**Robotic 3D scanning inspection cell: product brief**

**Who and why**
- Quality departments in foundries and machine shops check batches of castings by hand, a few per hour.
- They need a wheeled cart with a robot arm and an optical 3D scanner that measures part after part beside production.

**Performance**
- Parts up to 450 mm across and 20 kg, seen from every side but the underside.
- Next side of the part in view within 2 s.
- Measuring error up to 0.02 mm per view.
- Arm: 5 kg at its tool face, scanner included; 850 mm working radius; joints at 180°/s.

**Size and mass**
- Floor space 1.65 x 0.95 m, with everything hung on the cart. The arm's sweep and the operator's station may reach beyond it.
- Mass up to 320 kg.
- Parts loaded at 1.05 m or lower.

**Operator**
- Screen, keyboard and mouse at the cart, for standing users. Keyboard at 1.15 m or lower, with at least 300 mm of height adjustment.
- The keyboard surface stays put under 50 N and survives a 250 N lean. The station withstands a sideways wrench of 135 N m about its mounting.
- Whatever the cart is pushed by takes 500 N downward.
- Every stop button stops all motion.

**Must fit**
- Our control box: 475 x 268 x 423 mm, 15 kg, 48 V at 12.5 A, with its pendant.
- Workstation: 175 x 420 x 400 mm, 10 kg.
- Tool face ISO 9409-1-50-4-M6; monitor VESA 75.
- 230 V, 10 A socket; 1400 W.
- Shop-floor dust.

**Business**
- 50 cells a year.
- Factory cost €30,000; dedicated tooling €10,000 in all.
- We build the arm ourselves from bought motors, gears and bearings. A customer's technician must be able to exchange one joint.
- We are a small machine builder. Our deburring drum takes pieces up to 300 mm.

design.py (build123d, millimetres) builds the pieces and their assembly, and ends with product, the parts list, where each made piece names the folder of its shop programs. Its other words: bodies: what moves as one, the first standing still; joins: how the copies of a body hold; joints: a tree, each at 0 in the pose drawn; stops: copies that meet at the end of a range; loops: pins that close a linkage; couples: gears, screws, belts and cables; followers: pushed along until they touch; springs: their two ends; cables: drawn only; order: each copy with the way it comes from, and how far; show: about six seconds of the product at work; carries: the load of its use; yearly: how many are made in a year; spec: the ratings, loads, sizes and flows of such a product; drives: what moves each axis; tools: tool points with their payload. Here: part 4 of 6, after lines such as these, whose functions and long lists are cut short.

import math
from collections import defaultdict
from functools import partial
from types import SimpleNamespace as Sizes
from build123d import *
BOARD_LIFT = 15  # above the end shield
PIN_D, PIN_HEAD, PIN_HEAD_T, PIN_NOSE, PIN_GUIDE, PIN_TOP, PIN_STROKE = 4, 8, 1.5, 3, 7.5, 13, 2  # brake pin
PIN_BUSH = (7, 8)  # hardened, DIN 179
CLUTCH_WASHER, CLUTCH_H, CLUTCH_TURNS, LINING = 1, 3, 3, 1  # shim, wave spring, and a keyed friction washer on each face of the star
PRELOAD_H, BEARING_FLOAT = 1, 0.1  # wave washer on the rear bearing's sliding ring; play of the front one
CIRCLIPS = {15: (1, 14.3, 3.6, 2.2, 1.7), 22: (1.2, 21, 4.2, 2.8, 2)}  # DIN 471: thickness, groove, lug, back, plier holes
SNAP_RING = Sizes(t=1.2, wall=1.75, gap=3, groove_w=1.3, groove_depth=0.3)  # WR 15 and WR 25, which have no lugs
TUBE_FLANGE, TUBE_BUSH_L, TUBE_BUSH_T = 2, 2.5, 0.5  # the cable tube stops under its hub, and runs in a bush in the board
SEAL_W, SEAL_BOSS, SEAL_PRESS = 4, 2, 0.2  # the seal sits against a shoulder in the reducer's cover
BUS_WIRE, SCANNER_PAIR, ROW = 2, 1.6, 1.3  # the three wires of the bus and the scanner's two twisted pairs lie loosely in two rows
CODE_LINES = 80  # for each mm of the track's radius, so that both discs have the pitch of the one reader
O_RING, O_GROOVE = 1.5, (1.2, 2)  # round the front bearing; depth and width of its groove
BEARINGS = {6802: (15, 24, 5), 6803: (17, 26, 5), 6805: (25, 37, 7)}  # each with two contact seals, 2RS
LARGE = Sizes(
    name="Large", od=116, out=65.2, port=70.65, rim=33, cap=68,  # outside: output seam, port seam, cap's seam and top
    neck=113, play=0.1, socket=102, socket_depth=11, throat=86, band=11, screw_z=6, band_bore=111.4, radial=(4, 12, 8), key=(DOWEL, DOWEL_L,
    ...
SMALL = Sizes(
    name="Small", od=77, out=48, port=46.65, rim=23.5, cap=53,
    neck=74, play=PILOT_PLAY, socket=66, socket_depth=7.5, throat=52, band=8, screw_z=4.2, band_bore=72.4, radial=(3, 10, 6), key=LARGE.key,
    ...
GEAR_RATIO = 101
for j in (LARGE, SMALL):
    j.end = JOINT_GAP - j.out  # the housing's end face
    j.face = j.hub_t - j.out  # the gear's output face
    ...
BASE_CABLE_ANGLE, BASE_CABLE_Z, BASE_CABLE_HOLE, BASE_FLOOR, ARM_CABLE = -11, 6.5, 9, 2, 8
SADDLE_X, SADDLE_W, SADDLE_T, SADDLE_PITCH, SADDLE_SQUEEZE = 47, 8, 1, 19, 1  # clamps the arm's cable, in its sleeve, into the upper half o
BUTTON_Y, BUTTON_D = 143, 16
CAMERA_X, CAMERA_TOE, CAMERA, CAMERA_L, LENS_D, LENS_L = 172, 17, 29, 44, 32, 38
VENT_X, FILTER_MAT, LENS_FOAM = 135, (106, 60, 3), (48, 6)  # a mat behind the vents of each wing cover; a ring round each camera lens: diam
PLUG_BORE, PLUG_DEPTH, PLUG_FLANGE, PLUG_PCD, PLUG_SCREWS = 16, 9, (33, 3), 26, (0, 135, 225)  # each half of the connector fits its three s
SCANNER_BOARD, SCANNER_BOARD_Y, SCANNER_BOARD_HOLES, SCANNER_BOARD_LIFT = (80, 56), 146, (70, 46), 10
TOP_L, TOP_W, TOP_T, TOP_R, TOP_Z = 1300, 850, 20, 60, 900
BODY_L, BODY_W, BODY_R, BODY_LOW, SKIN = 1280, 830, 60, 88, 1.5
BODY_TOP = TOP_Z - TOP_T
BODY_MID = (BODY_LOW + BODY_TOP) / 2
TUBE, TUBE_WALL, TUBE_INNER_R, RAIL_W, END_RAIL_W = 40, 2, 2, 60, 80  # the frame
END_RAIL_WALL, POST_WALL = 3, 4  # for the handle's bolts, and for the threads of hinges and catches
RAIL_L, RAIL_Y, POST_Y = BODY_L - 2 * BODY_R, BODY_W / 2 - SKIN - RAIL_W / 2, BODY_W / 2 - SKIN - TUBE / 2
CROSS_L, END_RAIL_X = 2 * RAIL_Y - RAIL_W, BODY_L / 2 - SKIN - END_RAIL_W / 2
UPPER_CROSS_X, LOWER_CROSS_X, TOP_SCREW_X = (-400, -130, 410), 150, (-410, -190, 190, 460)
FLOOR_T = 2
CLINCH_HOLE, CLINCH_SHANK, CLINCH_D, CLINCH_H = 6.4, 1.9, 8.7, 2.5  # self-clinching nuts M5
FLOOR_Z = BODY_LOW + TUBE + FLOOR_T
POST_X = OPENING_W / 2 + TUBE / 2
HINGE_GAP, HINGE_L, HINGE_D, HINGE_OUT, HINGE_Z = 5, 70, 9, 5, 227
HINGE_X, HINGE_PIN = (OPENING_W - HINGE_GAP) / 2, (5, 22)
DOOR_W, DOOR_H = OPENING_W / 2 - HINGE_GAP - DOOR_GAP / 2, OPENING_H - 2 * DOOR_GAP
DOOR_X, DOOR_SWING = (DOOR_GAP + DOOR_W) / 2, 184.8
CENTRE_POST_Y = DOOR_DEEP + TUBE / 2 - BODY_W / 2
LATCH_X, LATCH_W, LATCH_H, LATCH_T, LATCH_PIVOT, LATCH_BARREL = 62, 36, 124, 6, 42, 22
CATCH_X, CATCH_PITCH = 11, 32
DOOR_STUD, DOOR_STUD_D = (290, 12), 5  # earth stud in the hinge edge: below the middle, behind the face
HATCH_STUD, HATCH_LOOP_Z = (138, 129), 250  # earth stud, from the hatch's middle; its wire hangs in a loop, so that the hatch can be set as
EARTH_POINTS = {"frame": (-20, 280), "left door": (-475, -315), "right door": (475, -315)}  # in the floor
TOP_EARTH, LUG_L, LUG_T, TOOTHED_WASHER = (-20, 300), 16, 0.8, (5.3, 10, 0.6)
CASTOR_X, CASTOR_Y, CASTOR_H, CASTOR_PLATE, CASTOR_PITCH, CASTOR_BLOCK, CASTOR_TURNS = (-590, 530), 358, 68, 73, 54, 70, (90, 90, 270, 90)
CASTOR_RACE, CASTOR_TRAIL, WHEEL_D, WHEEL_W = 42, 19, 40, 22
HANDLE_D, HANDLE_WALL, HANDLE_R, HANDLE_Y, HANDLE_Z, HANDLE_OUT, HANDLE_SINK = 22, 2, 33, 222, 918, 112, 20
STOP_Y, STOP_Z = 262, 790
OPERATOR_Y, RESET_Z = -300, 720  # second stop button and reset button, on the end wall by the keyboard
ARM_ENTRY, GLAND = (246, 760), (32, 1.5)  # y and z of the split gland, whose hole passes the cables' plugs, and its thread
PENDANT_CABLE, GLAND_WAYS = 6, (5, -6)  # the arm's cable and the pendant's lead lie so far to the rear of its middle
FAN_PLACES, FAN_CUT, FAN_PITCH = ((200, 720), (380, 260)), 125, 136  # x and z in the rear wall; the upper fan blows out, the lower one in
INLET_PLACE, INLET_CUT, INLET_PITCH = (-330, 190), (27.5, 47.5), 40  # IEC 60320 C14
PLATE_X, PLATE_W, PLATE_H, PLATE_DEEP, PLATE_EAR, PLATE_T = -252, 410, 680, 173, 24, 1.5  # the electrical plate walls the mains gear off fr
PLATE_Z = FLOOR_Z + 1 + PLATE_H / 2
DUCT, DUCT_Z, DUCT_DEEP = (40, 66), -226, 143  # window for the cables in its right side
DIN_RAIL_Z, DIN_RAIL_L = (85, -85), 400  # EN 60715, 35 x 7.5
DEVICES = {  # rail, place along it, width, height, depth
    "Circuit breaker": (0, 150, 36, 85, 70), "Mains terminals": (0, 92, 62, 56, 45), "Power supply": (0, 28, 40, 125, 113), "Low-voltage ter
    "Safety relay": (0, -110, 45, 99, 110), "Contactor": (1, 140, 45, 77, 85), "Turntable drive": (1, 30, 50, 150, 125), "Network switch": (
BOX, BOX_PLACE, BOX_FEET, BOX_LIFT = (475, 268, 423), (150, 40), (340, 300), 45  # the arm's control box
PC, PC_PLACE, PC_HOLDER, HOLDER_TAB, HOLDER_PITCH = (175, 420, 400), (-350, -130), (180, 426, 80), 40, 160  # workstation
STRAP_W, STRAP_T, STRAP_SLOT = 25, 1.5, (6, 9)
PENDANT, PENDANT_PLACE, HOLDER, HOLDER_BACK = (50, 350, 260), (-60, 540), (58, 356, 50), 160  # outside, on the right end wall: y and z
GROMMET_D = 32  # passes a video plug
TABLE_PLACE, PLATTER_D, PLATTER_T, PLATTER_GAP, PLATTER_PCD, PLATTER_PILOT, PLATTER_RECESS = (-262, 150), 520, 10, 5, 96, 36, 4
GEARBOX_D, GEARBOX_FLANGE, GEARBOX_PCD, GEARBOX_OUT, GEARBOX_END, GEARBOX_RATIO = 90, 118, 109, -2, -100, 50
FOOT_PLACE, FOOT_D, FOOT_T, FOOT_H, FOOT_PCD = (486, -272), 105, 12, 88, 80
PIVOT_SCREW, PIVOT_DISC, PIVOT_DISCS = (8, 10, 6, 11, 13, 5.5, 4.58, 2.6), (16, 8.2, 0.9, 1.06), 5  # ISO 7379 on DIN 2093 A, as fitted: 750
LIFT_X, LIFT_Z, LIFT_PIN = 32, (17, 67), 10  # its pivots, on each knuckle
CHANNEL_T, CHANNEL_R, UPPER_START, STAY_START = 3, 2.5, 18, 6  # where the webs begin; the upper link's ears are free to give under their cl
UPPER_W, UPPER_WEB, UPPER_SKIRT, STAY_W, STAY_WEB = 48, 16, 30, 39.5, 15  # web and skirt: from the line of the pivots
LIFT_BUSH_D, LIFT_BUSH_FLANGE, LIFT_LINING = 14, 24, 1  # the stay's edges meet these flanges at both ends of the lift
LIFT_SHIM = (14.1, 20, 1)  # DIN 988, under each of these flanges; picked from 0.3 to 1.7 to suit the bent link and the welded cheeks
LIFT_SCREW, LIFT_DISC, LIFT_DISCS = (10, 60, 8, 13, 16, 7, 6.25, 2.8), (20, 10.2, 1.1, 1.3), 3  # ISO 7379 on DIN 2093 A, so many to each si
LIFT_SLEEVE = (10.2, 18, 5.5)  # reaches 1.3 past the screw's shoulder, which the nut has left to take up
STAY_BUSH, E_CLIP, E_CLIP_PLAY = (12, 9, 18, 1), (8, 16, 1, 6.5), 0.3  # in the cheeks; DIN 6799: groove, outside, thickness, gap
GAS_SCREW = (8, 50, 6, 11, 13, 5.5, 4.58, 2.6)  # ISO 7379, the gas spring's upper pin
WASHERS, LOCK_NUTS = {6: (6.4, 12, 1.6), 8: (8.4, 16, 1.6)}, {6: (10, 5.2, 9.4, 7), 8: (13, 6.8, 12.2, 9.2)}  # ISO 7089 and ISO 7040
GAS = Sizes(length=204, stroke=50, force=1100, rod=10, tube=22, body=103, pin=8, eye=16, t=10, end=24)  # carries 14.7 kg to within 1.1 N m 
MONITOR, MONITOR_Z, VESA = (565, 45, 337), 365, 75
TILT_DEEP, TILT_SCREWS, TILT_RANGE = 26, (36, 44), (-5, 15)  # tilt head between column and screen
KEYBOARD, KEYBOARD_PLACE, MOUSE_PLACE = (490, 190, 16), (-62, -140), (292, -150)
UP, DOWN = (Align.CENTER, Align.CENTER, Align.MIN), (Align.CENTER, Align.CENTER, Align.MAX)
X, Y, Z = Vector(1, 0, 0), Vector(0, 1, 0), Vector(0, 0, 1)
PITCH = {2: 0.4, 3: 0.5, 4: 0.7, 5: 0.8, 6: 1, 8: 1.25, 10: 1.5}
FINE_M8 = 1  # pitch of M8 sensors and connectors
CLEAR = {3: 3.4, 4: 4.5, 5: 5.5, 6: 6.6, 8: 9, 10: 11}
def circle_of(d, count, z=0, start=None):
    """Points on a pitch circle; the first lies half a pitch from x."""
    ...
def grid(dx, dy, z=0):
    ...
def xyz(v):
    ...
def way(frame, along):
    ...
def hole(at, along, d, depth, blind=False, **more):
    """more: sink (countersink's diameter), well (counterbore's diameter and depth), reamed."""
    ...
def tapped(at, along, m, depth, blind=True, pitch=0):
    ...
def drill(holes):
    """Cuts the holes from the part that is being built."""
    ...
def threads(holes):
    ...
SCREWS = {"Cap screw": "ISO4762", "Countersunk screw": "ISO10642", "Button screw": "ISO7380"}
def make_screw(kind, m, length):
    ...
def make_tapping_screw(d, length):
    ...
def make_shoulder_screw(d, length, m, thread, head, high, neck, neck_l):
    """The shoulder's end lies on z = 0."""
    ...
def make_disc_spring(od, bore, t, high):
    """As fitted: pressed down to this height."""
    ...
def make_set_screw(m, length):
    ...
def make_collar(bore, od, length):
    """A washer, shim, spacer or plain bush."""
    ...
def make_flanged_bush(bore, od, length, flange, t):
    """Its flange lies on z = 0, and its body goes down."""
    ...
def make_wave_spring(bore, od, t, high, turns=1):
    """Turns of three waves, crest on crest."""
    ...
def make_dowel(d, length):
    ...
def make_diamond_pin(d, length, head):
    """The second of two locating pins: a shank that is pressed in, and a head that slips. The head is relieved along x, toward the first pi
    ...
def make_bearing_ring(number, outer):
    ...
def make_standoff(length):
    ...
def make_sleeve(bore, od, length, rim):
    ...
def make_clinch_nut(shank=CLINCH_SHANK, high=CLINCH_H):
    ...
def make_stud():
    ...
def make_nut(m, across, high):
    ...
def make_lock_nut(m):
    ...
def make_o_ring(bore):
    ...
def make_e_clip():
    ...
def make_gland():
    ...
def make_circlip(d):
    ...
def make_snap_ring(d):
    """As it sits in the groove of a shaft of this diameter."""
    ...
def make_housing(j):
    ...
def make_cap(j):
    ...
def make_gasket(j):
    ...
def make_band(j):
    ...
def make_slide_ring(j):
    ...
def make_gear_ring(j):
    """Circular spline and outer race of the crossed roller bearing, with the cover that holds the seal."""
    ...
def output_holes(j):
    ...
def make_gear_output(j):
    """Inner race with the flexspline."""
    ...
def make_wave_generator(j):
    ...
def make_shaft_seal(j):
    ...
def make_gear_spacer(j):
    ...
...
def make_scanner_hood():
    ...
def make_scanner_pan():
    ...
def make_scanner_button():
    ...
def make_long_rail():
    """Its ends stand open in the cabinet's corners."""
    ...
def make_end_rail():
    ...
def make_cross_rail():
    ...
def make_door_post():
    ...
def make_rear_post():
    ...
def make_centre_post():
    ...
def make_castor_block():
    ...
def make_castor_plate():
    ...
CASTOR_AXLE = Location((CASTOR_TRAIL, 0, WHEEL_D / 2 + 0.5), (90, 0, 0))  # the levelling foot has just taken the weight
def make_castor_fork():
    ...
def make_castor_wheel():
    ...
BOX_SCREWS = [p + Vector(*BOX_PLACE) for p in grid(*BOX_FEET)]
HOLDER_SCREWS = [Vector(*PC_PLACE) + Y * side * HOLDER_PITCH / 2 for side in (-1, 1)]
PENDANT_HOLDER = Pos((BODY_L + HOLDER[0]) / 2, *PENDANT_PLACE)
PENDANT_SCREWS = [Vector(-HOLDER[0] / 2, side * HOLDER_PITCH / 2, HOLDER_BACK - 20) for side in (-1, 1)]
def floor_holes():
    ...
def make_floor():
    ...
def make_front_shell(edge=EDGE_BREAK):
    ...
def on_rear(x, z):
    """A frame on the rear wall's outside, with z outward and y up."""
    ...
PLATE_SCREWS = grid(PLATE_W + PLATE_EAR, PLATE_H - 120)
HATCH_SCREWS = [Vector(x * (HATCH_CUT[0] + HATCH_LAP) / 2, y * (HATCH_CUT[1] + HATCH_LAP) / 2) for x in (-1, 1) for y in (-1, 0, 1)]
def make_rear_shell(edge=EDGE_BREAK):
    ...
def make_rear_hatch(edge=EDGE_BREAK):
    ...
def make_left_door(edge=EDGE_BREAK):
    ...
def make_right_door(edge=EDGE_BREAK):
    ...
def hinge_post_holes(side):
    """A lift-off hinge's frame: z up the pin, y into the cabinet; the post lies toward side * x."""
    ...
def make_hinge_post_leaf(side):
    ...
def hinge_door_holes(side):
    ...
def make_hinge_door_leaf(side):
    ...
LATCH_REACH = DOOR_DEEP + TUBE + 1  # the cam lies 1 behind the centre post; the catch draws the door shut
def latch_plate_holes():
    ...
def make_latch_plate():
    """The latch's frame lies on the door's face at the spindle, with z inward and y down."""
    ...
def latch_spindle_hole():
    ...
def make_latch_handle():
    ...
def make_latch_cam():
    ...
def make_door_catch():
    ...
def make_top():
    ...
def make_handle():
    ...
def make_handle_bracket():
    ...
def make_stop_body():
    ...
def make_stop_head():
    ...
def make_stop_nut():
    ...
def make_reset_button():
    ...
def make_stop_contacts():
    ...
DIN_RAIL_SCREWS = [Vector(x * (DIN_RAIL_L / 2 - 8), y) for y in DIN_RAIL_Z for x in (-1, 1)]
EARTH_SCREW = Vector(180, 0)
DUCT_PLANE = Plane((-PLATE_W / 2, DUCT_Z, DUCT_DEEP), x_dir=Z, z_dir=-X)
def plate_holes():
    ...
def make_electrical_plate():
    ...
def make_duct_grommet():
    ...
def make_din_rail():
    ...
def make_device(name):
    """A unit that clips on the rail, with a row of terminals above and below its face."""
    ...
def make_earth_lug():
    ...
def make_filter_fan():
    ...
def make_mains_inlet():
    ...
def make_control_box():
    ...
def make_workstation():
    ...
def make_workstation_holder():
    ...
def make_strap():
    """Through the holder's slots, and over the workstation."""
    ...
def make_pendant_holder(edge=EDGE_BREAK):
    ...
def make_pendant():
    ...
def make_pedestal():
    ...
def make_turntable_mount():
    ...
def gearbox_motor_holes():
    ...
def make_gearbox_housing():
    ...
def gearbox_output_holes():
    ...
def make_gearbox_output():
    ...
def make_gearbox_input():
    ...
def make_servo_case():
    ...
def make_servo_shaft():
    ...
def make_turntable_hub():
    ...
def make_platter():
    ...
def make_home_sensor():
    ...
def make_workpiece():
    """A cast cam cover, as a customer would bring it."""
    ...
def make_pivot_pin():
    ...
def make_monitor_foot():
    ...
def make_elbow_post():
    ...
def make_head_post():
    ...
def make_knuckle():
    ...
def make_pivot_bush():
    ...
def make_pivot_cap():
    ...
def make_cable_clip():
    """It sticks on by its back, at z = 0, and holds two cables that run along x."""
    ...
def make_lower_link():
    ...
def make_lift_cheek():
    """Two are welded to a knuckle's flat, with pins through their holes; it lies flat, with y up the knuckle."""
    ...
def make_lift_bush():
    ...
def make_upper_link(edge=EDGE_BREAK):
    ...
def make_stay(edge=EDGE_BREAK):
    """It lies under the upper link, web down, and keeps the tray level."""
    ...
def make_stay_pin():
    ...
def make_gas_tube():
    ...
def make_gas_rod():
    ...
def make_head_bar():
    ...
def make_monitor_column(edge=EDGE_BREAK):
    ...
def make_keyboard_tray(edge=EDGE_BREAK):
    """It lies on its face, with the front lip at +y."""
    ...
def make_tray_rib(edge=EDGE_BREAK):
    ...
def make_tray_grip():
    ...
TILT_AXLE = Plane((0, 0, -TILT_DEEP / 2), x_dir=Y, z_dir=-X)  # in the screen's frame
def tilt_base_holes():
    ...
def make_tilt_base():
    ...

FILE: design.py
def make_tilt_plate():
    with BuildPart() as part:
        with BuildSketch():
            RectangleRounded(VESA + 20, VESA + 20, 8)
        extrude(amount=-3)
        for start in (-23, 20):
            with BuildSketch(TILT_AXLE.offset(start)):
                Circle(8)
                Rectangle(16, TILT_DEEP / 2 - 1, align=(Align.CENTER, Align.MAX))
            extrude(amount=3)
        with Locations(Location(TILT_AXLE)):
            Cylinder(4, 52)
        drill([hole(p, -Z, CLEAR[4], 3) for p in grid(VESA, VESA)])  # VESA 75
    return part.part


def monitor_holes():
    return [tapped(p, Z, 4, 8) for p in grid(VESA, VESA)]


def make_monitor():
    """It lies on its back."""
    w, t, h = MONITOR
    with BuildPart() as part:
        with BuildSketch():
            RectangleRounded(w - 260, h - 130, 20)
        with BuildSketch(Plane.XY.offset(t - 18)):
            RectangleRounded(w - 20, h - 20, 10)
        loft()
        with BuildSketch(Plane.XY.offset(t)):
            RectangleRounded(w, h, 4)
        extrude(amount=-18)
        with Locations((0, -3, t)):
            Box(w - 32, h - 78, 2, align=DOWN, mode=Mode.SUBTRACT)
        drill(monitor_holes())
    return part.part


def make_monitor_screen():
    w, t, h = MONITOR
    with BuildPart() as part:
        with Locations((0, -3, t - 2)):
            Box(w - 35, h - 81, 1, align=UP)
    return part.part


def make_keyboard():
    w, d, h = KEYBOARD
    with BuildPart() as part:
        with BuildSketch():
            RectangleRounded(w, d, 10)
        extrude(amount=h - 4)
        chamfer(part.faces().sort_by(Axis.Z)[-1].edges(), 3)
        for x, y, across, rows in ((-78, 0, 15, 4), (-78, 66, 15, 1), (118, 20, 3, 2), (118, -40, 3, 1), (196, -10, 4, 5), (-198, -50, 3, 1), (42, -50, 3, 1)):
            with Locations((x, y, h - 4)):
                with GridLocations(20, 20, across, rows):
                    Box(16.5, 16.5, 8, align=UP)
        with Locations((-78, -50, h - 4)):
            Box(176, 16.5, 8, align=UP)  # space bar
    return part.part


def make_mouse():
    with BuildPart() as part:
        for z, a, b, y in ((0, 56, 30, 0), (12, 58, 32, 0), (26, 46, 27, -4), (35, 24, 15, -9), (37, 10, 6, -10)):
            with BuildSketch(Plane.XY.offset(z)):
                with Locations((0, y)):
                    Ellipse(a, b, rotation=90)
        loft()
        with Locations(Location((0, 28, 22), (0, 90, 0))):
            Cylinder(10, 6)
    return part.part


# ================================================================ the pieces
PIECES, MAKERS = {}, {}


def made(name, maker, material, finish):
    PIECES[name], MAKERS[name] = {"folder": name.lower().replace(" ", "_"), "material": material, "finish": finish}, maker


def bought(name, maker, what, material, finish, grams, **more):
    PIECES[name], MAKERS[name] = {"bought": what, "material": material, "finish": finish, "grams": grams, **more}, maker


def standard(name, maker, what, **more):
    PIECES[name], MAKERS[name] = {"bought": what, **more}, maker
    return name


def male(d, pitch, start, end):
    return {"male": True, "d": d, "pitch": pitch, "from": [0, 0, start], "to": [0, 0, end]}


def female(d, pitch, start, end):
    return {**male(d, pitch, start, end), "male": False}


ALU, CAST, STEEL, SHEET, ZINCED = "aluminium 6061-T6", "aluminium A356", "mild steel S235", "steel DC01", "galvanised steel DX51D"
STRONG, TOUGH, BRONZE = "structural steel S355", "alloy steel 42CrMo4", "phosphor bronze"
DARK, BLACK, GREY, BLUE, BRIGHT = "#48484a paint", "#1b1b1c paint", "#77787b paint", "#94c8e8 paint", "aluminium"

for j in (LARGE, SMALL):
    for name, maker, material, finish in (
            ("housing", make_housing, CAST, GREY), ("cap", make_cap, "PA12", BLUE), ("gasket", make_gasket, "foam", "black rubber"), ("band", make_band, "rubber NBR", "#55565a rubber"),
            ("slide ring", make_slide_ring, "acetal (POM)", "black plastic"), ("rotor shaft", make_rotor_shaft, "aluminium 7075-T6", BRIGHT), ("output hub", make_output_hub, "aluminium 7075-T6", BRIGHT),
            ("cable tube", make_cable_tube, ALU, BRIGHT), ("end shield", make_end_shield, ALU, BRIGHT), ("brake star", make_brake_star, "stainless steel 304", "stainless steel"),
            ("drive board", make_drive_board, "FR4", "green plastic"), ("ferrule", make_ferrule, ALU, BRIGHT), ("link tube", make_link_tube, ALU, BRIGHT),
            ("gear spacer", make_gear_spacer, ALU, BRIGHT), ("friction washer", make_friction_washer, BRONZE, "bronze")):
        made(f"{j.name} {name}", partial(maker, j), material, finish)
    gear = f"strain wave reducer size {j.gear}, {GEAR_RATIO}:1, high-torque version, hollow, with crossed roller bearing, seal cover and O-ring groove"
    bought(f"{j.name} circular spline", partial(make_gear_ring, j), gear, "steel", "steel", j.gear_grams[0])
    bought(f"{j.name} flexspline", partial(make_gear_output, j), gear, "steel", "steel", j.gear_grams[1], threads=threads(output_holes(j)))
    bought(f"{j.name} wave generator", partial(make_wave_generator, j), gear, "steel", "steel", j.gear_grams[2])
    motor = f"frameless torque motor {j.stator} x {j.stack}, bore {j.rotor_bore}, {j.torque} N m, 48 V {j.amps} A"
    bought(f"{j.name} stator", partial(make_stator_stack, j), motor, "laminated silicon steel", "steel", j.motor_grams[0])
    bought(f"{j.name} windings", partial(make_windings, j), motor, "copper", "copper", j.motor_grams[1])
    bought(f"{j.name} rotor", partial(make_rotor, j), motor, "steel", "nickel", j.motor_grams[2])
    bought(f"{j.name} shaft seal", partial(make_shaft_seal, j), f"radial shaft seal G {j.seal_d} x {j.seal_od} x {SEAL_W}, NBR", "rubber NBR", "black rubber", round(j.seal_od / 15, 1))
    bought(f"{j.name} lead sleeve", partial(make_sleeve, j.lead_hole - 1.2, j.lead_hole, j.top - j.roof, 0.5), f"rubber sleeve grommet for a {j.lead_hole} mm hole, {j.top - j.roof:g} long", "rubber", "black rubber", 0.1)
    bought(f"{j.name} clutch washer", partial(make_collar, j.star_seat, j.clutch_od, CLUTCH_WASHER), f"shim ring {j.star_seat} x {j.clutch_od} x {CLUTCH_WASHER}, steel, DIN 988", "steel", "steel", j.star_seat / 10)
    bought(f"{j.name} clutch spring", partial(make_wave_spring, j.star_seat + 0.4, j.clutch_od - 1, j.clutch_t, CLUTCH_H, CLUTCH_TURNS),
           f"wave spring of {CLUTCH_TURNS} turns, {j.clutch_t} thick, for a {j.star_seat} mm shaft, free height {j.clutch_free}, {j.clutch_force} N at {CLUTCH_H}", "spring steel", "steel", round(7.8 * j.clutch_t ** 2, 1), flexible=True)
    seat = BEARINGS[j.rear][1]
    bought(f"{j.name} preload washer", partial(make_wave_spring, 0.84 * seat, seat - 0.5, j.preload_t, PRELOAD_H), f"wave spring washer for a {seat} mm bearing seat, {j.preload_t} thick, free height 2.5",
           "spring steel", "steel", round(seat ** 2 * j.preload_t / 600, 2), flexible=True)
    bought(f"{j.name} tube bush", partial(make_flanged_bush, j.journal, j.journal + 2 * TUBE_BUSH_T, TUBE_BUSH_L, j.journal + 5, TUBE_BUSH_T),
           f"flanged plain bush {j.journal} x {j.journal + 2 * TUBE_BUSH_T:g} x {TUBE_BUSH_L}, plastic", "PA6", "#55565a plastic", 0.1)
    bought(f"{j.name} circlip", partial(make_circlip, j.star_seat), f"shaft circlip DIN 471 {j.star_seat} x {CIRCLIPS[j.star_seat][0]}", "spring steel", "blackened steel", round(j.star_seat / 15, 1))
    journal = BEARINGS[j.front][0]
    bought(f"{j.name} snap ring", partial(make_snap_ring, journal), f"snap ring for shafts WR {journal}, {SNAP_RING.t} x {SNAP_RING.wall}", "spring steel", "blackened steel", round(journal / 19, 1))
    bought(f"{j.name} code disc", partial(make_code_disc, j), f"reflective encoder disc {2 * j.disc_r} on a set-screw hub, {CODE_LINES * j.track_r} lines", "aluminium", "chrome", 4, threads=threads(code_disc_hole(j)))
    bought(f"{j.name} magnet ring", partial(make_magnet_ring, j), f"absolute encoder magnet ring on a steel hub, for bonding on a {j.journal} mm shaft", "steel", "black plastic", 2)
    bought(f"{j.name} harness clip", partial(make_harness_clip, j), f"self-adhesive wire clip, 2 x {SCANNER_PAIR}, on a pad that follows a {j.cavity} mm bore", "PA6", "white plastic", 0.3)
    standard(f"{j.name} O-ring", partial(make_o_ring, BEARINGS[j.front][1]), f"ORING {BEARINGS[j.front][1]}x{O_RING}")
for (number, (bore, od, width)), grams in zip(BEARINGS.items(), ((2.5, 4.5), (3, 5), (8, 14))):
    for name, outer in (("Inner", False), ("Outer", True)):
        bought(f"{name} ring {number}", partial(make_bearing_ring, number, outer), f"ball bearing {number}-2RS, {bore} x {od} x {width}, a contact seal on each side", "steel", "steel", grams[outer])
for length in (SCANNER_BOARD_LIFT, SMALL.post, BOARD_LIFT, LARGE.post):
    bought(f"Standoff {length}", partial(make_standoff, length), f"male-female hexagon standoff M3 x {length} + 6", "brass", "brass", round(0.2 * length, 1),
           threads=[male(3, 0.5, 0, -6), female(3, 0.5, length, length - 6)])
bought("Sealing screw", partial(make_screw, "Button screw", 3, 8), "button head sealing screw M3 x 8, with a seal under its head", "stainless steel", "stainless steel", 0.6, threads=[male(3, 0.5, 0, -8)])
standard("Set screw M2x3", partial(make_set_screw, 2, 3), "ISO4026 M2x3")
bought("Brake bush", partial(make_collar, PIN_D, *PIN_BUSH), f"hardened drill bush DIN 179, {PIN_D} x {PIN_BUSH[0]} x {PIN_BUSH[1]}", "steel", "steel", 1.6)
made("Brake pin", make_brake_pin, TOUGH, "blackened steel")
made("Brake spring", make_brake_spring, "spring steel", "steel")
bought("Brake solenoid", make_brake_solenoid, "push solenoid actuator 11 x 15, core 5, 96 ohm (12 V steady, 48 V for 50 ms), stroke 2, solder pins", "steel", "zinc steel", 8)
bought("Brake plunger", make_brake_plunger, PIECES["Brake solenoid"]["bought"], "steel", "steel", 1.6)
bought("Optical reader", make_encoder_reader, f"reflective optical encoder sensor for a line pitch of {2000 * math.pi / CODE_LINES:.1f} um, surface mount, 3.3 V", "PBT", "black plastic", 0.2)
bought("Magnetic reader", make_encoder_reader, "off-axis magnetic encoder sensor, surface mount, 3.3 V", "PBT", "black plastic", 0.2)
made("Arm base", make_arm_base, ALU, BRIGHT)
bought("Cable sleeve", make_cable_sleeve, f"strain relief sleeve for an {ARM_CABLE} mm cable, {BASE_CABLE_HOLE} mm hole", "rubber", "black rubber", 1)
bought("Cable saddle", make_cable_saddle, f"steel saddle clamp for an {ARM_CABLE} mm cable, two holes {SADDLE_PITCH} apart", "steel", "zinc steel", 1.7)
bought("Base connector", make_base_connector, "keyed plug and socket, 2 x 16 A and 10 signal poles, crimp contacts that click in, adhesive base", "PA6", "black plastic", 6)
made("Elbow", make_elbow, CAST, GREY)
made("Tool flange", make_tool_flange, ALU, BRIGHT)
bought("Tool socket", make_tool_socket, "M8 panel connector, 8 pins, 24 V", "brass", "nickel", 5, threads=[male(8, FINE_M8, 0, -10)])
made("Tool board", make_tool_board, "FR4", "green plastic")

made("Scanner adapter", make_scanner_adapter, ALU, BLACK)
made("Scanner stem", make_scanner_stem, ALU, BLACK)
BLIND_MATE = f"blind-mate flange connector {PLUG_BORE}, two poles of 3 A and a 100 ohm data pair, with crimp contacts that click in"
bought("Scanner socket", make_scanner_socket, f"{BLIND_MATE}: socket", "brass", "nickel", 30)
bought("Scanner plug", make_scanner_plug, f"{BLIND_MATE}: floating plug", "brass", "nickel", 28)
bought("Uplink", make_uplink, "embedded gigabit Ethernet switch: single-pair uplink (1000BASE-T1), two camera ports and an RS-485 port, 24 V 3 W, looped through", "aluminium", "black paint", 45)
made("Scanner chassis", make_scanner_chassis, ALU, BRIGHT)
made("Scanner bezel", make_scanner_bezel, ALU, BRIGHT)
made("Left mask", make_left_mask, "aluminium 5052-H32", BLACK)
made("Right mask", make_right_mask, "aluminium 5052-H32", BLACK)
made("Camera block", make_camera_block, ALU, BRIGHT)
made("Scanner board", make_scanner_board, "FR4", "green plastic")
for name, maker in (("Left wing cover", make_left_wing_cover), ("Right wing cover", make_right_wing_cover), ("Scanner hood", make_scanner_hood), ("Scanner pan", make_scanner_pan)):
    made(name, maker, "PA12", "#242426 paint")
bought("Camera", make_camera, "5-megapixel GigE camera 29 x 29 with frame buffer, 12 V 3 W, with locating holes and C-mount lens", "aluminium", "black paint", 70, threads=threads(camera_holes()))
bought("Camera lens", make_camera_lens, PIECES["Camera"]["bought"], "aluminium", "#3a3a3c paint", 80)
bought("Lens foam", make_lens_foam, f"soft foam ring {LENS_D - 2} x {LENS_FOAM[0]} x {LENS_FOAM[1]}, self-adhesive on one face, drawn as it sits on a lens", "foam", "black rubber", 0.3)
bought("Filter mat", make_filter_mat, "filter mat {} x {} x {} of open-cell foam, with a self-adhesive rim".format(*FILTER_MAT), "foam", "black rubber", 0.6)
bought("Projector", make_projector, "blue LED pattern projector module with I2C control, 12 V 20 W", "aluminium", "black paint", 480)
bought("Projector lens", make_projector_lens, PIECES["Projector"]["bought"], "glass", "#1c1490 plastic", 12)
bought("Heat sink", make_heat_sink, "cooler: heat sink with axial fan 40 x 40 x 10, 24 V 1 W", "aluminium", BRIGHT, 56)
bought("Scanner fan", make_scanner_fan, PIECES["Heat sink"]["bought"], "PBT", "black plastic", 14)
bought("Scanner button", make_scanner_button, "square push button for a 16 mm hole, 24 V, with nut", "stainless steel", "stainless steel", 14, threads=[male(BUTTON_D, 1, -0.5, -12)])
bought("Scanner button nut", partial(make_nut, BUTTON_D, 19, 3), "panel nut M16 x 1", "brass", "nickel", 3, threads=[female(BUTTON_D, 1, 0, 3)])

for name, maker in (("Long rail", make_long_rail), ("End rail", make_end_rail), ("Cross rail", make_cross_rail), ("Door post", make_door_post), ("Rear post", make_rear_post),
                    ("Centre post", make_centre_post), ("Castor block", make_castor_block), ("Handle", make_handle), ("Handle bracket", make_handle_bracket)):
    made(name, maker, STEEL, "#303032 paint" if name.startswith("Handle") else DARK)
for name, maker in (("Floor", make_floor), ("Front shell", make_front_shell), ("Rear shell", make_rear_shell), ("Rear hatch", make_rear_hatch), ("Left door", make_left_door), ("Right door", make_right_door)):
    made(name, maker, SHEET, DARK)
for name, maker in (("Electrical plate", make_electrical_plate), ("Workstation holder", make_workstation_holder)):
    made(name, maker, ZINCED, "zinc steel")
made("Pendant holder", make_pendant_holder, SHEET, DARK)
bought("Strap", make_strap, f"polyester webbing strap {STRAP_W} with cam buckle", "fabric", "black rubber", 60)
bought("Duct grommet", make_duct_grommet, f"rubber edge grommet for a {DUCT[0]} x {DUCT[1]} window", "rubber", "black rubber", 5)
bought("Top spacer", partial(make_collar, 8.4, 13, TUBE - TUBE_WALL), f"steel spacer 8.4 x 13 x {TUBE - TUBE_WALL}", "steel", "zinc steel", 23)
made("Top", make_top, ALU, BLACK)
bought("Castor plate", make_castor_plate, "levelling castor, plate 73 x 73, 250 kg", "steel", "black paint", 300)
bought("Castor fork", make_castor_fork, PIECES["Castor plate"]["bought"], "steel", "chrome", 300)
bought("Castor wheel", make_castor_wheel, PIECES["Castor plate"]["bought"], "PA6", "black plastic", 30)
for hand, side in (("Left", -1), ("Right", 1)):
    bought(f"{hand} hinge pin", partial(make_hinge_post_leaf, side), f"{hand.lower()} lift-off hinge 70, frame half", "stainless steel", "stainless steel", 44)
    bought(f"{hand} hinge leaf", partial(make_hinge_door_leaf, side), f"{hand.lower()} lift-off hinge 70, door half", "stainless steel", "stainless steel", 32, threads=threads(hinge_door_holes(side)))
bought("Latch plate", make_latch_plate, "quarter-turn swing handle latch with detent", "zinc", "#d4d4d6 paint", 170, threads=threads(latch_plate_holes()))
bought("Latch handle", make_latch_handle, PIECES["Latch plate"]["bought"], "zinc", "#d4d4d6 paint", 100, threads=threads(latch_spindle_hole()))
bought("Latch cam", make_latch_cam, "flat latch cam 45, square 8", "steel", "zinc steel", 26)
bought("Door catch", make_door_catch, "magnetic door catch, 40 N", "PA6", "black plastic", 20)
bought("Stop body", make_stop_body, "emergency stop button 22 mm, 40 mm head, twist release, 2 NC", "PA6", "#9a9a9c plastic", 18, threads=[male(22, 1.5, -0.5, -13)])
bought("Stop head", make_stop_head, PIECES["Stop body"]["bought"], "PA6", "#e01820 plastic", 16)
bought("Stop contacts", make_stop_contacts, PIECES["Stop body"]["bought"], "PA6", "black plastic", 26)
bought("Reset button", make_reset_button, "blue reset push button for a 22 mm hole, one NO contact, 24 V", "PA6", "#2050c0 plastic", 30, threads=[male(22, 1.5, -0.5, -13)])
bought("Stop nut", make_stop_nut, "panel nut M22 x 1.5", "PA6", "black plastic", 2, threads=[female(22, 1.5, -SKIN, -SKIN - 6)])
bought("Clinch nut", make_clinch_nut, "self-clinching nut insert M5 for 2 mm sheet", "steel", "zinc steel", 1, threads=[female(5, 0.8, -CLINCH_SHANK, CLINCH_H)])
standard("Thin clinch nut", partial(make_clinch_nut, 0.9, 2), "CLINCH M5")
bought("Cable gland", make_gland, f"split nylon cable gland, thread M32, with an insert for an {ARM_CABLE} and a {PENDANT_CABLE} mm cable", "PA6", "black plastic", 24, threads=[male(*GLAND, 0, -7)])
bought("Gland nut", partial(make_nut, GLAND[0], 41, 5), "split lock nut M32 x 1.5 for a cable gland", "PA6", "black plastic", 4, threads=[female(*GLAND, 0, 5)])
standard("Earth stud", make_stud, "STUD M5x10")
bought("Toothed washer", partial(make_collar, *TOOTHED_WASHER), "serrated lock washer M5, DIN 6798 A, drawn flat", "spring steel", "zinc steel", 0.25)
standard("Nut M5", partial(make_nut, 5, 8, 4.7), "ISO4032 M5")
bought("Top grommet", partial(make_sleeve, GROMMET_D - 4, GROMMET_D, TOP_T, 1.5), f"rubber sleeve grommet for a {GROMMET_D} mm hole", "rubber", "black rubber", 6)
bought("Filter fan", make_filter_fan, "filter fan 150 x 150 with finger guard, 24 V 5 W", "ABS", "#b8b8b4 plastic", 380)
bought("Mains inlet", make_mains_inlet, "IEC appliance inlet with switch and fuse, C14, 10 A", "PA6", "black plastic", 32)
bought("DIN rail", make_din_rail, "DIN rail 35 x 7.5, 400 long", "steel", "zinc steel", 140)
bought("Earth lug", make_earth_lug, "serrated ring terminal M5 for the earth wire, 2.5 mm2", "copper", "tin", 0.6)
for name, what, grams in (("Circuit breaker", "two-pole circuit breaker C10 with 30 mA residual-current trip, type F, 230 V", 240), ("Mains terminals", "terminal blocks L, N and PE, 230 V 24 A", 110), ("Power supply", "power supply 230 V to 24 V 5 A", 600),
                          ("Low-voltage terminals", "terminal blocks 24 V, a 2 A fuse in each outgoing one", 110), ("Safety relay", "two-channel safety relay with monitored reset and delayed contacts, 24 V", 320),
                          ("Contactor", "contactor 230 V 9 A with mirror contact, coil 24 V", 480),
                          ("Turntable drive", "servo drive 230 V 200 W, 5 A peak, with safe torque off", 900), ("Network switch", "five-port gigabit network switch, 24 V 3 W", 260)):
    bought(name, partial(make_device, name), f"{what}, clips on a DIN rail", "PC", "#c4c6c4 plastic", grams)
bought("Control box", make_control_box, "robot control box with safety board and terminals for the pendant's stop contacts, 230 V in, 48 V 12.5 A out", "steel", "#c8c8c8 paint", 15000)
bought("Pendant", make_pendant, "teach pendant with 12-inch touchscreen and stop button, 12 V", "ABS", "#77787b plastic", 1500)
bought("Workstation", make_workstation, "tower workstation with a single-pair Ethernet card (1000BASE-T1), 230 V 500 W", "steel", "black paint", 10000)

made("Pedestal", make_pedestal, ALU, BRIGHT)
made("Turntable mount", make_turntable_mount, ALU, BRIGHT)
made("Turntable hub", make_turntable_hub, ALU, BRIGHT)
made("Platter", make_platter, ALU, "#111112 paint")
bought("Gearbox housing", make_gearbox_housing, f"planetary gearbox 90 with flange output, {GEARBOX_RATIO}:1", "steel", "black paint", 2400, threads=threads(gearbox_motor_holes()))
bought("Gearbox output", make_gearbox_output, PIECES["Gearbox housing"]["bought"], "steel", "steel", 850, threads=threads(gearbox_output_holes()))
bought("Gearbox input", make_gearbox_input, PIECES["Gearbox housing"]["bought"], "steel", "steel", 160)
bought("Servo case", make_servo_case, "servo motor 60 with encoder, 230 V 200 W, 0.64 N m", "aluminium", "black paint", 950)
bought("Servo shaft", make_servo_shaft, PIECES["Servo case"]["bought"], "steel", "steel", 110)
bought("Home sensor", make_home_sensor, "inductive proximity sensor M8, 24 V, range 3", "brass", "nickel", 14, threads=[male(8, FINE_M8, 0, TOP_T), male(8, FINE_M8, 0, -18)])
bought("Home sensor nut", partial(make_nut, 8, 13, 4), "thin lock nut M8 x 1", "brass", "nickel", 3, threads=[female(8, FINE_M8, 0, 4)])
bought("Workpiece", make_workpiece, "cast cam cover that is being inspected", "aluminium", "#d6d5de paint", 5200, prop=True)

for name, maker in (("Monitor foot", make_monitor_foot), ("Elbow post", make_elbow_post), ("Head post", make_head_post), ("Knuckle", make_knuckle)):
    made(name, maker, STRONG, BLACK)
for name, maker in (("Pivot cap", make_pivot_cap), ("Lower link", make_lower_link), ("Lift cheek", make_lift_cheek), ("Head bar", make_head_bar), ("Monitor column", make_monitor_column), ("Tray rib", make_tray_rib)):
    made(name, maker, STEEL, BLACK)
made("Upper link", make_upper_link, SHEET, BLACK)
made("Stay", make_stay, SHEET, BLACK)
made("Lift bush", make_lift_bush, BRONZE, "bronze")
made("Pivot pin", make_pivot_pin, TOUGH, "blackened steel")
for name, sizes, grams in (("Pivot screw", PIVOT_SCREW, 11), ("Lift screw", LIFT_SCREW, 51), ("Gas spring screw", GAS_SCREW, 27)):
    d, length, m, thread = sizes[:4]
    bought(name, partial(make_shoulder_screw, *sizes), f"shoulder screw {d} x {length}, M{m}, ISO 7379, 12.9", "steel", "blackened steel", grams, threads=[male(m, PITCH[m], -sizes[-1], -thread)])
bought("Pivot disc spring", partial(make_disc_spring, *PIVOT_DISC), "disc spring 16 x 8.2 x 0.9, free height 1.25, drawn as fitted", "spring steel 51CrV4", "blackened steel", 1.05)
bought("Lift disc spring", partial(make_disc_spring, *LIFT_DISC), "disc spring 20 x 10.2 x 1.1, free height 1.55, drawn as fitted", "spring steel 51CrV4", "blackened steel", 2)
bought("Lift lining", partial(make_collar, LIFT_DISC[1], LIFT_BUSH_FLANGE, LIFT_LINING), f"friction washer {LIFT_DISC[1]} x {LIFT_BUSH_FLANGE} x {LIFT_LINING} of moulded brake lining, dry friction 0.3",
       "bakelite", "#3a3028 plastic", 0.7)
bought("Lift shim", partial(make_collar, *LIFT_SHIM), f"shim ring {LIFT_BUSH_D} x {LIFT_SHIM[1]} x {LIFT_SHIM[2]}, steel, DIN 988, picked in steps of 0.1", "steel", "blackened steel", 1.2)
bought("Lift sleeve", partial(make_collar, *LIFT_SLEEVE), "steel spacer {} x {} x {}".format(*LIFT_SLEEVE), "steel", "blackened steel", 7.5)
for m in WASHERS:
    standard(f"Washer M{m}", partial(make_collar, *WASHERS[m]), f"ISO7089 M{m}")
    standard(f"Lock nut M{m}", partial(make_lock_nut, m), f"ISO7040 M{m}")
bought("Stay bush", partial(make_flanged_bush, LIFT_PIN, *STAY_BUSH), "flanged composite bush 10 x 12 x 9, flange 18: steel, lined with bronze and PTFE", "steel", "zinc steel", 3.2)
standard("Stay clip", make_e_clip, f"DIN6799 {E_CLIP[0]}")
GAS_SPACER = UPPER_W / 2 - CHANNEL_T - GAS.t / 2 - 0.5
bought("Gas spring spacer", partial(make_collar, GAS.pin + 0.2, 12, GAS_SPACER), f"aluminium spacer {GAS.pin + 0.2:g} x 12 x {GAS_SPACER:g}", "aluminium", BRIGHT, 2.5)
bought("Gas spring tube", make_gas_tube, f"gas spring with PTFE-lined eyes {GAS.rod}/{GAS.tube}, stroke {GAS.stroke}, length {GAS.length}, {GAS.force} N", STEEL, "black paint", 110)
bought("Gas spring rod", make_gas_rod, PIECES["Gas spring tube"]["bought"], "steel C35", "chrome", 82)
bought("Tilt base", make_tilt_base, f"VESA {VESA} tilt head with a torque hinge of 5 N m, {TILT_RANGE[0]} to {TILT_RANGE[1]} degrees", "steel", "black paint", 140, threads=threads(tilt_base_holes()))
bought("Tilt plate", make_tilt_plate, PIECES["Tilt base"]["bought"], "steel", "black paint", 240)
bought("Cable clip", make_cable_clip, "self-adhesive cable clip for two 5 mm cables", "PA6", "black plastic", 1)
made("Keyboard tray", make_keyboard_tray, SHEET, BLACK)
made("Tray grip", make_tray_grip, "acetal (POM)", "black plastic")
made("Pivot bush", make_pivot_bush, "acetal (POM)", "black plastic")
made("Stay pin", make_stay_pin, TOUGH, "blackened steel")
bought("Monitor", make_monitor, "24-inch monitor, 24 V 25 W, VESA 75", "ABS", "#161617 plastic", 3000, threads=threads(monitor_holes()))
bought("Monitor screen", make_monitor_screen, PIECES["Monitor"]["bought"], "glass", "#d2d2d4 plastic", 400)
bought("Keyboard", make_keyboard, "wireless keyboard", "ABS", "#1e1e20 plastic", 700)
bought("Mouse", make_mouse, "wireless mouse", "ABS", "#1e1e20 plastic", 90)

# ================================================================ putting it together
PLACES, BODIES = defaultdict(list), {"cabinet": []}
JOINS, JOINTS, LOOPS, COUPLES, DRIVES, STOPS, SPRINGS, FOLLOWERS, ORDER = [], [], [], [], [], [], [], [], []
HERE = Location()


def fit(piece, body, *places):
    """Sets copies of a piece on a body, and gives their names."""
    names = [f"{piece}-{len(PLACES[piece]) + k + 1}" for k in range(len(places))]
    PLACES[piece] += places
    BODIES.setdefault(body, []).extend(names)
    return names


def join(how, some, others):
    JOINS.extend([a, b, how] for a in some for b in others)


def put(names, frame=HERE, side=Z, travel=150):
    return {"put": names, "from": xyz(way(frame, side)), "travel": travel}


def led(names, frame, *moves):
    return {"put": names, "path": [xyz(way(frame, Vector(move))) for move in moves]}


def aside(name, *steps):
    """A group that is built on the bench."""
    ORDER.append({"group": name, "steps": list(steps)})
    return [f"@{name}"]


def facing(at, out, x=None):
    return Location(Plane(at, x_dir=x, z_dir=out))


def screws(kind, m, length, body, frame, seats, out=Z, path=()):
    """Screws with their heads on these seats; gives the step that drives them. path: their way in, if they lie deep.
    On the arm, the scanner, the turntable and the monitor arm they have a locking patch, which isn't drawn"""
    if kind == "Sealing screw":
        name = kind
    elif kind == "Tapping screw":
        name = standard(f"{kind} {m}x{length}", partial(make_tapping_screw, m, length), f"TAPPING {m}x{length}")
    else:
        name = standard(f"{kind} M{m}x{length}", partial(make_screw, kind, m, length), f"{SCREWS[kind]} M{m}x{length}")
    names = fit(name, body, *[frame * facing(p, out) for p in seats])
    return led(names, frame, *path) if path else put(names, frame, out, length + 1)


def dowels(d, length, body, host, frame, spots, side=Z):
    pins = fit(standard(f"Dowel {d}x{length}", partial(make_dowel, d, length), f"ISO2338 {d}x{length}"), body, *[frame * Pos(p) for p in spots])
    join("press", pins, host)
    return put(pins, frame, side, length + 1)


def diamond_pin(d, length, head, body, host, frame, spot, first, side=Z):
    """With its shank's end on this spot and its head toward the side. It clocks a piece about the first locator, so the distance between the two may stray"""
    name = f"Diamond pin {d}x{length}"
    bought(name, partial(make_diamond_pin, d, length, head), f"diamond locating pin {d} x {length}, shank m6, head f7 and {head} long, hardened and ground", "steel", "steel", round(0.0053 * d * d * length, 1))
    pin = fit(name, body, frame * facing(spot, side, first - spot))
    join("press", pin, host)
    return put(pin, frame, side, length + 1)


def locating_pins(d, length, head, body, host, frame, spots):
    """A round pin and a diamond pin; gives the steps."""
    first, second = spots
    return [dowels(d, length, body, host, frame, [first]), diamond_pin(d, length, head, body, host, frame, second, first)]


EARTH_LUGS = {}


def earth_lug(name, body, frame):
    """A ring terminal on bare metal; gives the step that lays it."""
    EARTH_LUGS[name] = (body, frame)
    return put(fit("Earth lug", body, frame), frame, travel=12)


def earthed(name, frame):
    """An earth terminal under a screw of its own."""
    return [earth_lug(name, "cabinet", frame), screws("Button screw", 5, 8, "cabinet", frame, [Z * LUG_T])]


def earth_stud(name, body, panel, frame):
    """A stud that is pressed into a panel; a toothed washer bites the masked metal round it, under lug and nut. Gives the steps."""
    stud, seat = fit("Earth stud", body, frame), frame * Pos(0, 0, SKIN + TOOTHED_WASHER[2])
    join("press", stud, panel)
    return [put(stud, frame, -Z, 12), put(fit("Toothed washer", body, frame * Pos(0, 0, SKIN)), frame, travel=12), earth_lug(name, body, seat),
            put(fit("Nut M5", body, seat * Pos(0, 0, LUG_T)), frame, travel=12)]


def hinge(name, on, moves, frame, **more):
    JOINTS.append({"name": name, "type": "hinge", "on": on, "moves": moves, "at": xyz(frame.position), "axis": xyz(way(frame, Z)), **more})

# ---------------------------------------------------------------- the cabinet
def cabinet_frame():
    def steel(piece, *places):
        return fit(piece, "cabinet", *places)

    levels = []
    for z, crosses in ((BODY_LOW + TUBE / 2, (LOWER_CROSS_X,)), (BODY_TOP - TUBE / 2, UPPER_CROSS_X)):
        long = steel("Long rail", Pos(0, -RAIL_Y, z), Pos(0, RAIL_Y, z))
        across = steel("End rail", Pos(-END_RAIL_X, 0, z), Pos(END_RAIL_X, 0, z)) + steel("Cross rail", *[Pos(x, 0, z) for x in crosses])
        join("weld", long, across)
        levels.append((long, across))
    (low, low_across), (high, high_across) = levels
    front = steel("Door post", Pos(-POST_X, -POST_Y, BODY_MID) * Rot(0, 0, 180), Pos(POST_X, -POST_Y, BODY_MID))
    centre, rear = steel("Centre post", Pos(0, CENTRE_POST_Y, BODY_MID)), steel("Rear post", Pos(-POST_X, POST_Y, BODY_MID), Pos(POST_X, POST_Y, BODY_MID))
    floor, front_shell, rear_shell = steel("Floor", Pos(0, 0, FLOOR_Z - FLOOR_T)), steel("Front shell", HERE), steel("Rear shell", HERE)
    corners = [Pos(x, y, 0) for y in (-CASTOR_Y, CASTOR_Y) for x in CASTOR_X]
    blocks = steel("Castor block", *[corner * Pos(0, 0, CASTOR_H) for corner in corners])
    join("weld", front + centre + front_shell, [low[0], high[0]])
    join("weld", rear + rear_shell, [low[1], high[1]])
    join("weld", floor, low + low_across)
    join("weld", blocks[:2], low[:1])
    join("weld", blocks[2:], low[1:])
    join("weld", blocks[::2], low_across[:1])
    join("weld", front_shell, front + rear_shell + low_across[:2] + high_across[:2])
    join("weld", rear_shell, rear)
    nuts = steel("Clinch nut", *[facing(h.at + Z * (FLOOR_Z - FLOOR_T), -Z) for h in floor_holes()])
    join("press", nuts, floor)  # clinched: the sheet flows into the groove of each nut and stud
    clinched = aside("floor", put(floor), put(nuts, side=-Z))
    walls = []
    for name, wall, frame, spots, inward in (("front shell", front_shell, PENDANT_HOLDER, PENDANT_SCREWS, -X), ("rear shell", rear_shell, HATCH, HATCH_SCREWS, -Z)):
        nuts = steel("Thin clinch nut", *[frame * facing(p + inward * SKIN, inward) for p in spots])
        join("press", nuts, wall)
        walls.append(aside(name, put(wall), put(nuts, frame, inward, 10)))
    ORDER.extend([put(low[:1]), put(low_across), put(low[1:]), put(blocks, side=-Z), put(clinched), put(front + centre + rear), put(high), put(high_across),
                  put(walls[0], side=-Y, travel=900), put(walls[1], side=Y)])
    for k, (corner, turn) in enumerate(zip(corners, CASTOR_TURNS), 1):
        swivel, wheel, turned = f"castor {k}", f"castor wheel {k}", corner * Rot(0, 0, turn)
        castor = steel("Castor plate", corner) + fit("Castor fork", swivel, turned) + fit("Castor wheel", wheel, turned * CASTOR_AXLE)
        hinge(swivel, "cabinet", swivel, corner * Pos(0, 0, CASTOR_RACE))
        hinge(wheel, swivel, wheel, turned * CASTOR_AXLE)
        ORDER.extend([put(castor, side=-Z), screws("Cap screw", 6, 16, "cabinet", corner, grid(CASTOR_PITCH, CASTOR_PITCH, CASTOR_H - 6), -Z)])

    wall = Pos(-BODY_L / 2, 0, BODY_TOP - TUBE / 2)
    handle, brackets = steel("Handle", Pos(-BODY_L / 2, 0, HANDLE_Z)), steel("Handle bracket", wall * Pos(0, -HANDLE_Y, 0), wall * Pos(0, HANDLE_Y, 0))
    join("weld", handle, brackets)
    welded = aside("handle", put(handle), put(brackets, side=X))
    ORDER.extend([put(welded, side=-X), screws("Cap screw", 8, 20, "cabinet", wall, [(SKIN + END_RAIL_WALL, y, 0) for y in (-HANDLE_Y, HANDLE_Y)], X, [X * 110])])


HATCH = on_rear(PLATE_X, PLATE_Z)
PLATE = HATCH * Pos(0, 0, -SKIN - PLATE_DEEP)
STOP_BUTTONS = {"stop": facing((-BODY_L / 2, STOP_Y, STOP_Z), -X, Y), "second stop": facing((BODY_L / 2, OPERATOR_Y, STOP_Z), X, Y)}
RESET = facing((BODY_L / 2, OPERATOR_Y, RESET_Z), X, Y)
STORED_PENDANT = PENDANT_HOLDER * Pos(1, 0, SKIN) * Rot(0, 0, 180)


def device_frame(name):
    rail, x = DEVICES[name][:2]
    return PLATE * Pos(x, DIN_RAIL_Z[rail])


def cabinet_equipment():
    def unit(piece, *places):
        return fit(piece, "cabinet", *places)

    plate, rails = unit("Electrical plate", PLATE), unit("DIN rail", *[PLATE * Pos(0, y) for y in DIN_RAIL_Z])
    devices = [unit(name, device_frame(name))[0] for name in DEVICES]
    for device, (rail, *_) in zip(devices, DEVICES.values()):
        join("snap", [device], [rails[rail]])
    nuts = unit("Thin clinch nut", *[PLATE * facing(h.at - Z * PLATE_T, -Z) for h in plate_holes()])
    duct = PLATE * Location(DUCT_PLANE)
    grommet = unit("Duct grommet", duct)
    join("press", nuts + grommet, plate)
    wired = aside("electrical plate", put(plate), put(nuts, PLATE, -Z), put(grommet, duct, travel=20), put(rails, PLATE, travel=200), screws("Button screw", 5, 8, "cabinet", PLATE, [p + Z for p in DIN_RAIL_SCREWS]),
                  put(devices, PLATE, travel=200), *earthed("plate", PLATE * Pos(EARTH_SCREW)))
    ORDER.extend([led(wired, HERE, Z * 12, -Y * 900), screws("Button screw", 5, 8, "cabinet", HATCH, PLATE_SCREWS)])

    floor = Pos(0, 0, FLOOR_Z)
    for name, (x, y) in EARTH_POINTS.items():
        ORDER.extend(earthed(f"floor, {name}", floor * Pos(x, y) * Rot(0, 0, 90)))
    cradle, workstation, strap = unit("Workstation holder", floor * Pos(*PC_PLACE)), unit("Workstation", floor * Pos(*PC_PLACE, SKIN)), unit("Strap", floor * Pos(*PC_PLACE))
    join("tie", strap, cradle + workstation)
    ORDER.extend([put(unit("Control box", floor * Pos(*BOX_PLACE)), travel=800), screws("Button screw", 5, 10, "cabinet", floor, [p + Z * 4 for p in BOX_SCREWS]),
                  led(cradle, HERE, Z * 15, -Y * 700), screws("Button screw", 5, 8, "cabinet", floor, [p + Z * SKIN for p in HOLDER_SCREWS]), led(workstation, HERE, Z * HOLDER_TAB, -Y * 700),
                  {"put": strap, "in_place": "tied"}])
    holder, pendant = unit("Pendant holder", PENDANT_HOLDER), unit("Pendant", STORED_PENDANT)
    join("rests", pendant, holder)
    ORDER.extend([put(holder, side=X), screws("Button screw", 5, 8, "cabinet", PENDANT_HOLDER, [p + X * SKIN for p in PENDANT_SCREWS], X), led(pendant, HERE, Z * HOLDER[2], X * 100)])

    for name, frame in STOP_BUTTONS.items():
        body, head = unit("Stop body", frame), fit("Stop head", f"{name} head", frame)
        JOINTS.append({"name": name, "type": "slide", "on": "cabinet", "moves": f"{name} head", "at": xyz(frame.position), "axis": xyz(way(frame, -Z)), "range": [0, 5], "holds_by": body + head})
        ORDER.extend([put(body + head, frame), *[led(unit(piece, frame), HERE, way(frame, -Z) * 100, Z * 300) for piece in ("Stop nut", "Stop contacts")]])
    ORDER.extend([put(unit("Reset button", RESET), RESET), put(unit("Stop nut", RESET), RESET, -Z),
                  led(unit("Cable gland", facing((BODY_L / 2 - SKIN, *ARM_ENTRY), -X, Y)), HERE, -X * 130, Z * 300), put(unit("Gland nut", facing((BODY_L / 2, *ARM_ENTRY), X)), side=X)])


def rear_wall():
    for place in FAN_PLACES:
        ORDER.extend([put(fit("Filter fan", "cabinet", on_rear(*place)), side=Y), screws("Tapping screw", 2.9, 9.5, "cabinet", on_rear(*place), grid(FAN_PITCH, FAN_PITCH, 5))])
    inlet, hatch = on_rear(*INLET_PLACE), fit("Rear hatch", "cabinet", HATCH)
    bonded = aside("hatch", put(hatch), *earth_stud("hatch", "cabinet", hatch, HATCH * facing((*HATCH_STUD, SKIN), -Z, Y)))
    ORDER.extend([put(fit("Mains inlet", "cabinet", inlet), side=Y), screws("Tapping screw", 2.9, 9.5, "cabinet", inlet, circle_of(INLET_PITCH, 2, 3, 0)),
                  put(bonded, side=Y), screws("Button screw", 5, 8, "cabinet", HATCH, [p + Z * SKIN for p in HATCH_SCREWS])])


def doors():
    for hand, side in (("Left", -1), ("Right", 1)):
        catch = facing((side * CATCH_X, CENTRE_POST_Y - TUBE / 2, BODY_MID), -Y, X)
        magnet = fit("Door catch", "cabinet", catch)
        ORDER.extend([put(magnet, catch), screws("Cap screw", 3, 8, "cabinet", catch, circle_of(CATCH_PITCH, 2, 4))])
        name, face = f"{hand.lower()} door", facing((side * DOOR_X, -BODY_W / 2, BODY_MID), Y, X)
        panel, axis = fit(f"{hand} door", name, face), facing((side * HINGE_X, -BODY_W / 2 - HINGE_OUT, BODY_MID - HINGE_Z), side * Z)
        edge = face * facing((side * DOOR_W / 2, *DOOR_STUD), -side * X, Y)
        steps, inside = [put(panel), *earth_stud(name, name, panel, edge)], []
        for z in (0, 2 * HINGE_Z):
            pin = Pos(axis.position + Z * z)
            ORDER.extend([put(fit(f"{hand} hinge pin", "cabinet", pin), side=-Y), screws("Countersunk screw", 4, 8, "cabinet", pin, [h.at for h in hinge_post_holes(side)], -side * X)])
            steps += [put(fit(f"{hand} hinge leaf", name, pin), side=side * X), screws("Cap screw", 4, 6, name, pin, [h.at - side * X * SKIN for h in hinge_door_holes(side)], -side * X)]
        if side > 0:
            latch, way_in = face * Pos(LATCH_X - DOOR_X, -LATCH_PIVOT, 0), [Z * 12, -X * 200, -Z * 200]
            lock = fit("Latch plate", name, latch) + fit("Latch handle", "latch", latch)
            steps += [put(lock, latch, -Z), screws("Cap screw", 4, 6, name, latch, [h.at + Z * SKIN for h in latch_plate_holes()])]
            inside = [led(fit("Latch cam", "latch", latch), latch, *way_in), screws("Button screw", 5, 8, "latch", latch, [(0, 0, LATCH_REACH + 3)], path=way_in)]
            inside = [{**step, "aside": dict.fromkeys(BODIES["left door"], xyz(-Y * DOOR_W))} for step in inside]  # the left door is lifted off for these
            hinge(name, "cabinet", name, axis, range=[0, DOOR_SWING], holds_by=magnet + panel, lifts_off=True, after={"latch": 90})
            hinge("latch", name, "latch", latch, range=[0, 90], holds_by=lock)
        else:
            hinge(name, "cabinet", name, axis, range=[0, DOOR_SWING], holds_by=magnet + panel, lifts_off=True, after={"latch": 90, "right door": 90})
        ORDER.extend([{**led(aside(name, *steps), HERE, Z * (HINGE_PIN[1] + 3), -Y * 100), "turn": {"at": xyz(axis.position), "axis": xyz(side * Z), "angle": 120}}, *inside])


# ---------------------------------------------------------------- top and turntable
TABLE = Pos(*TABLE_PLACE, BODY_TOP)
FOOT = Pos(*FOOT_PLACE, TOP_Z)
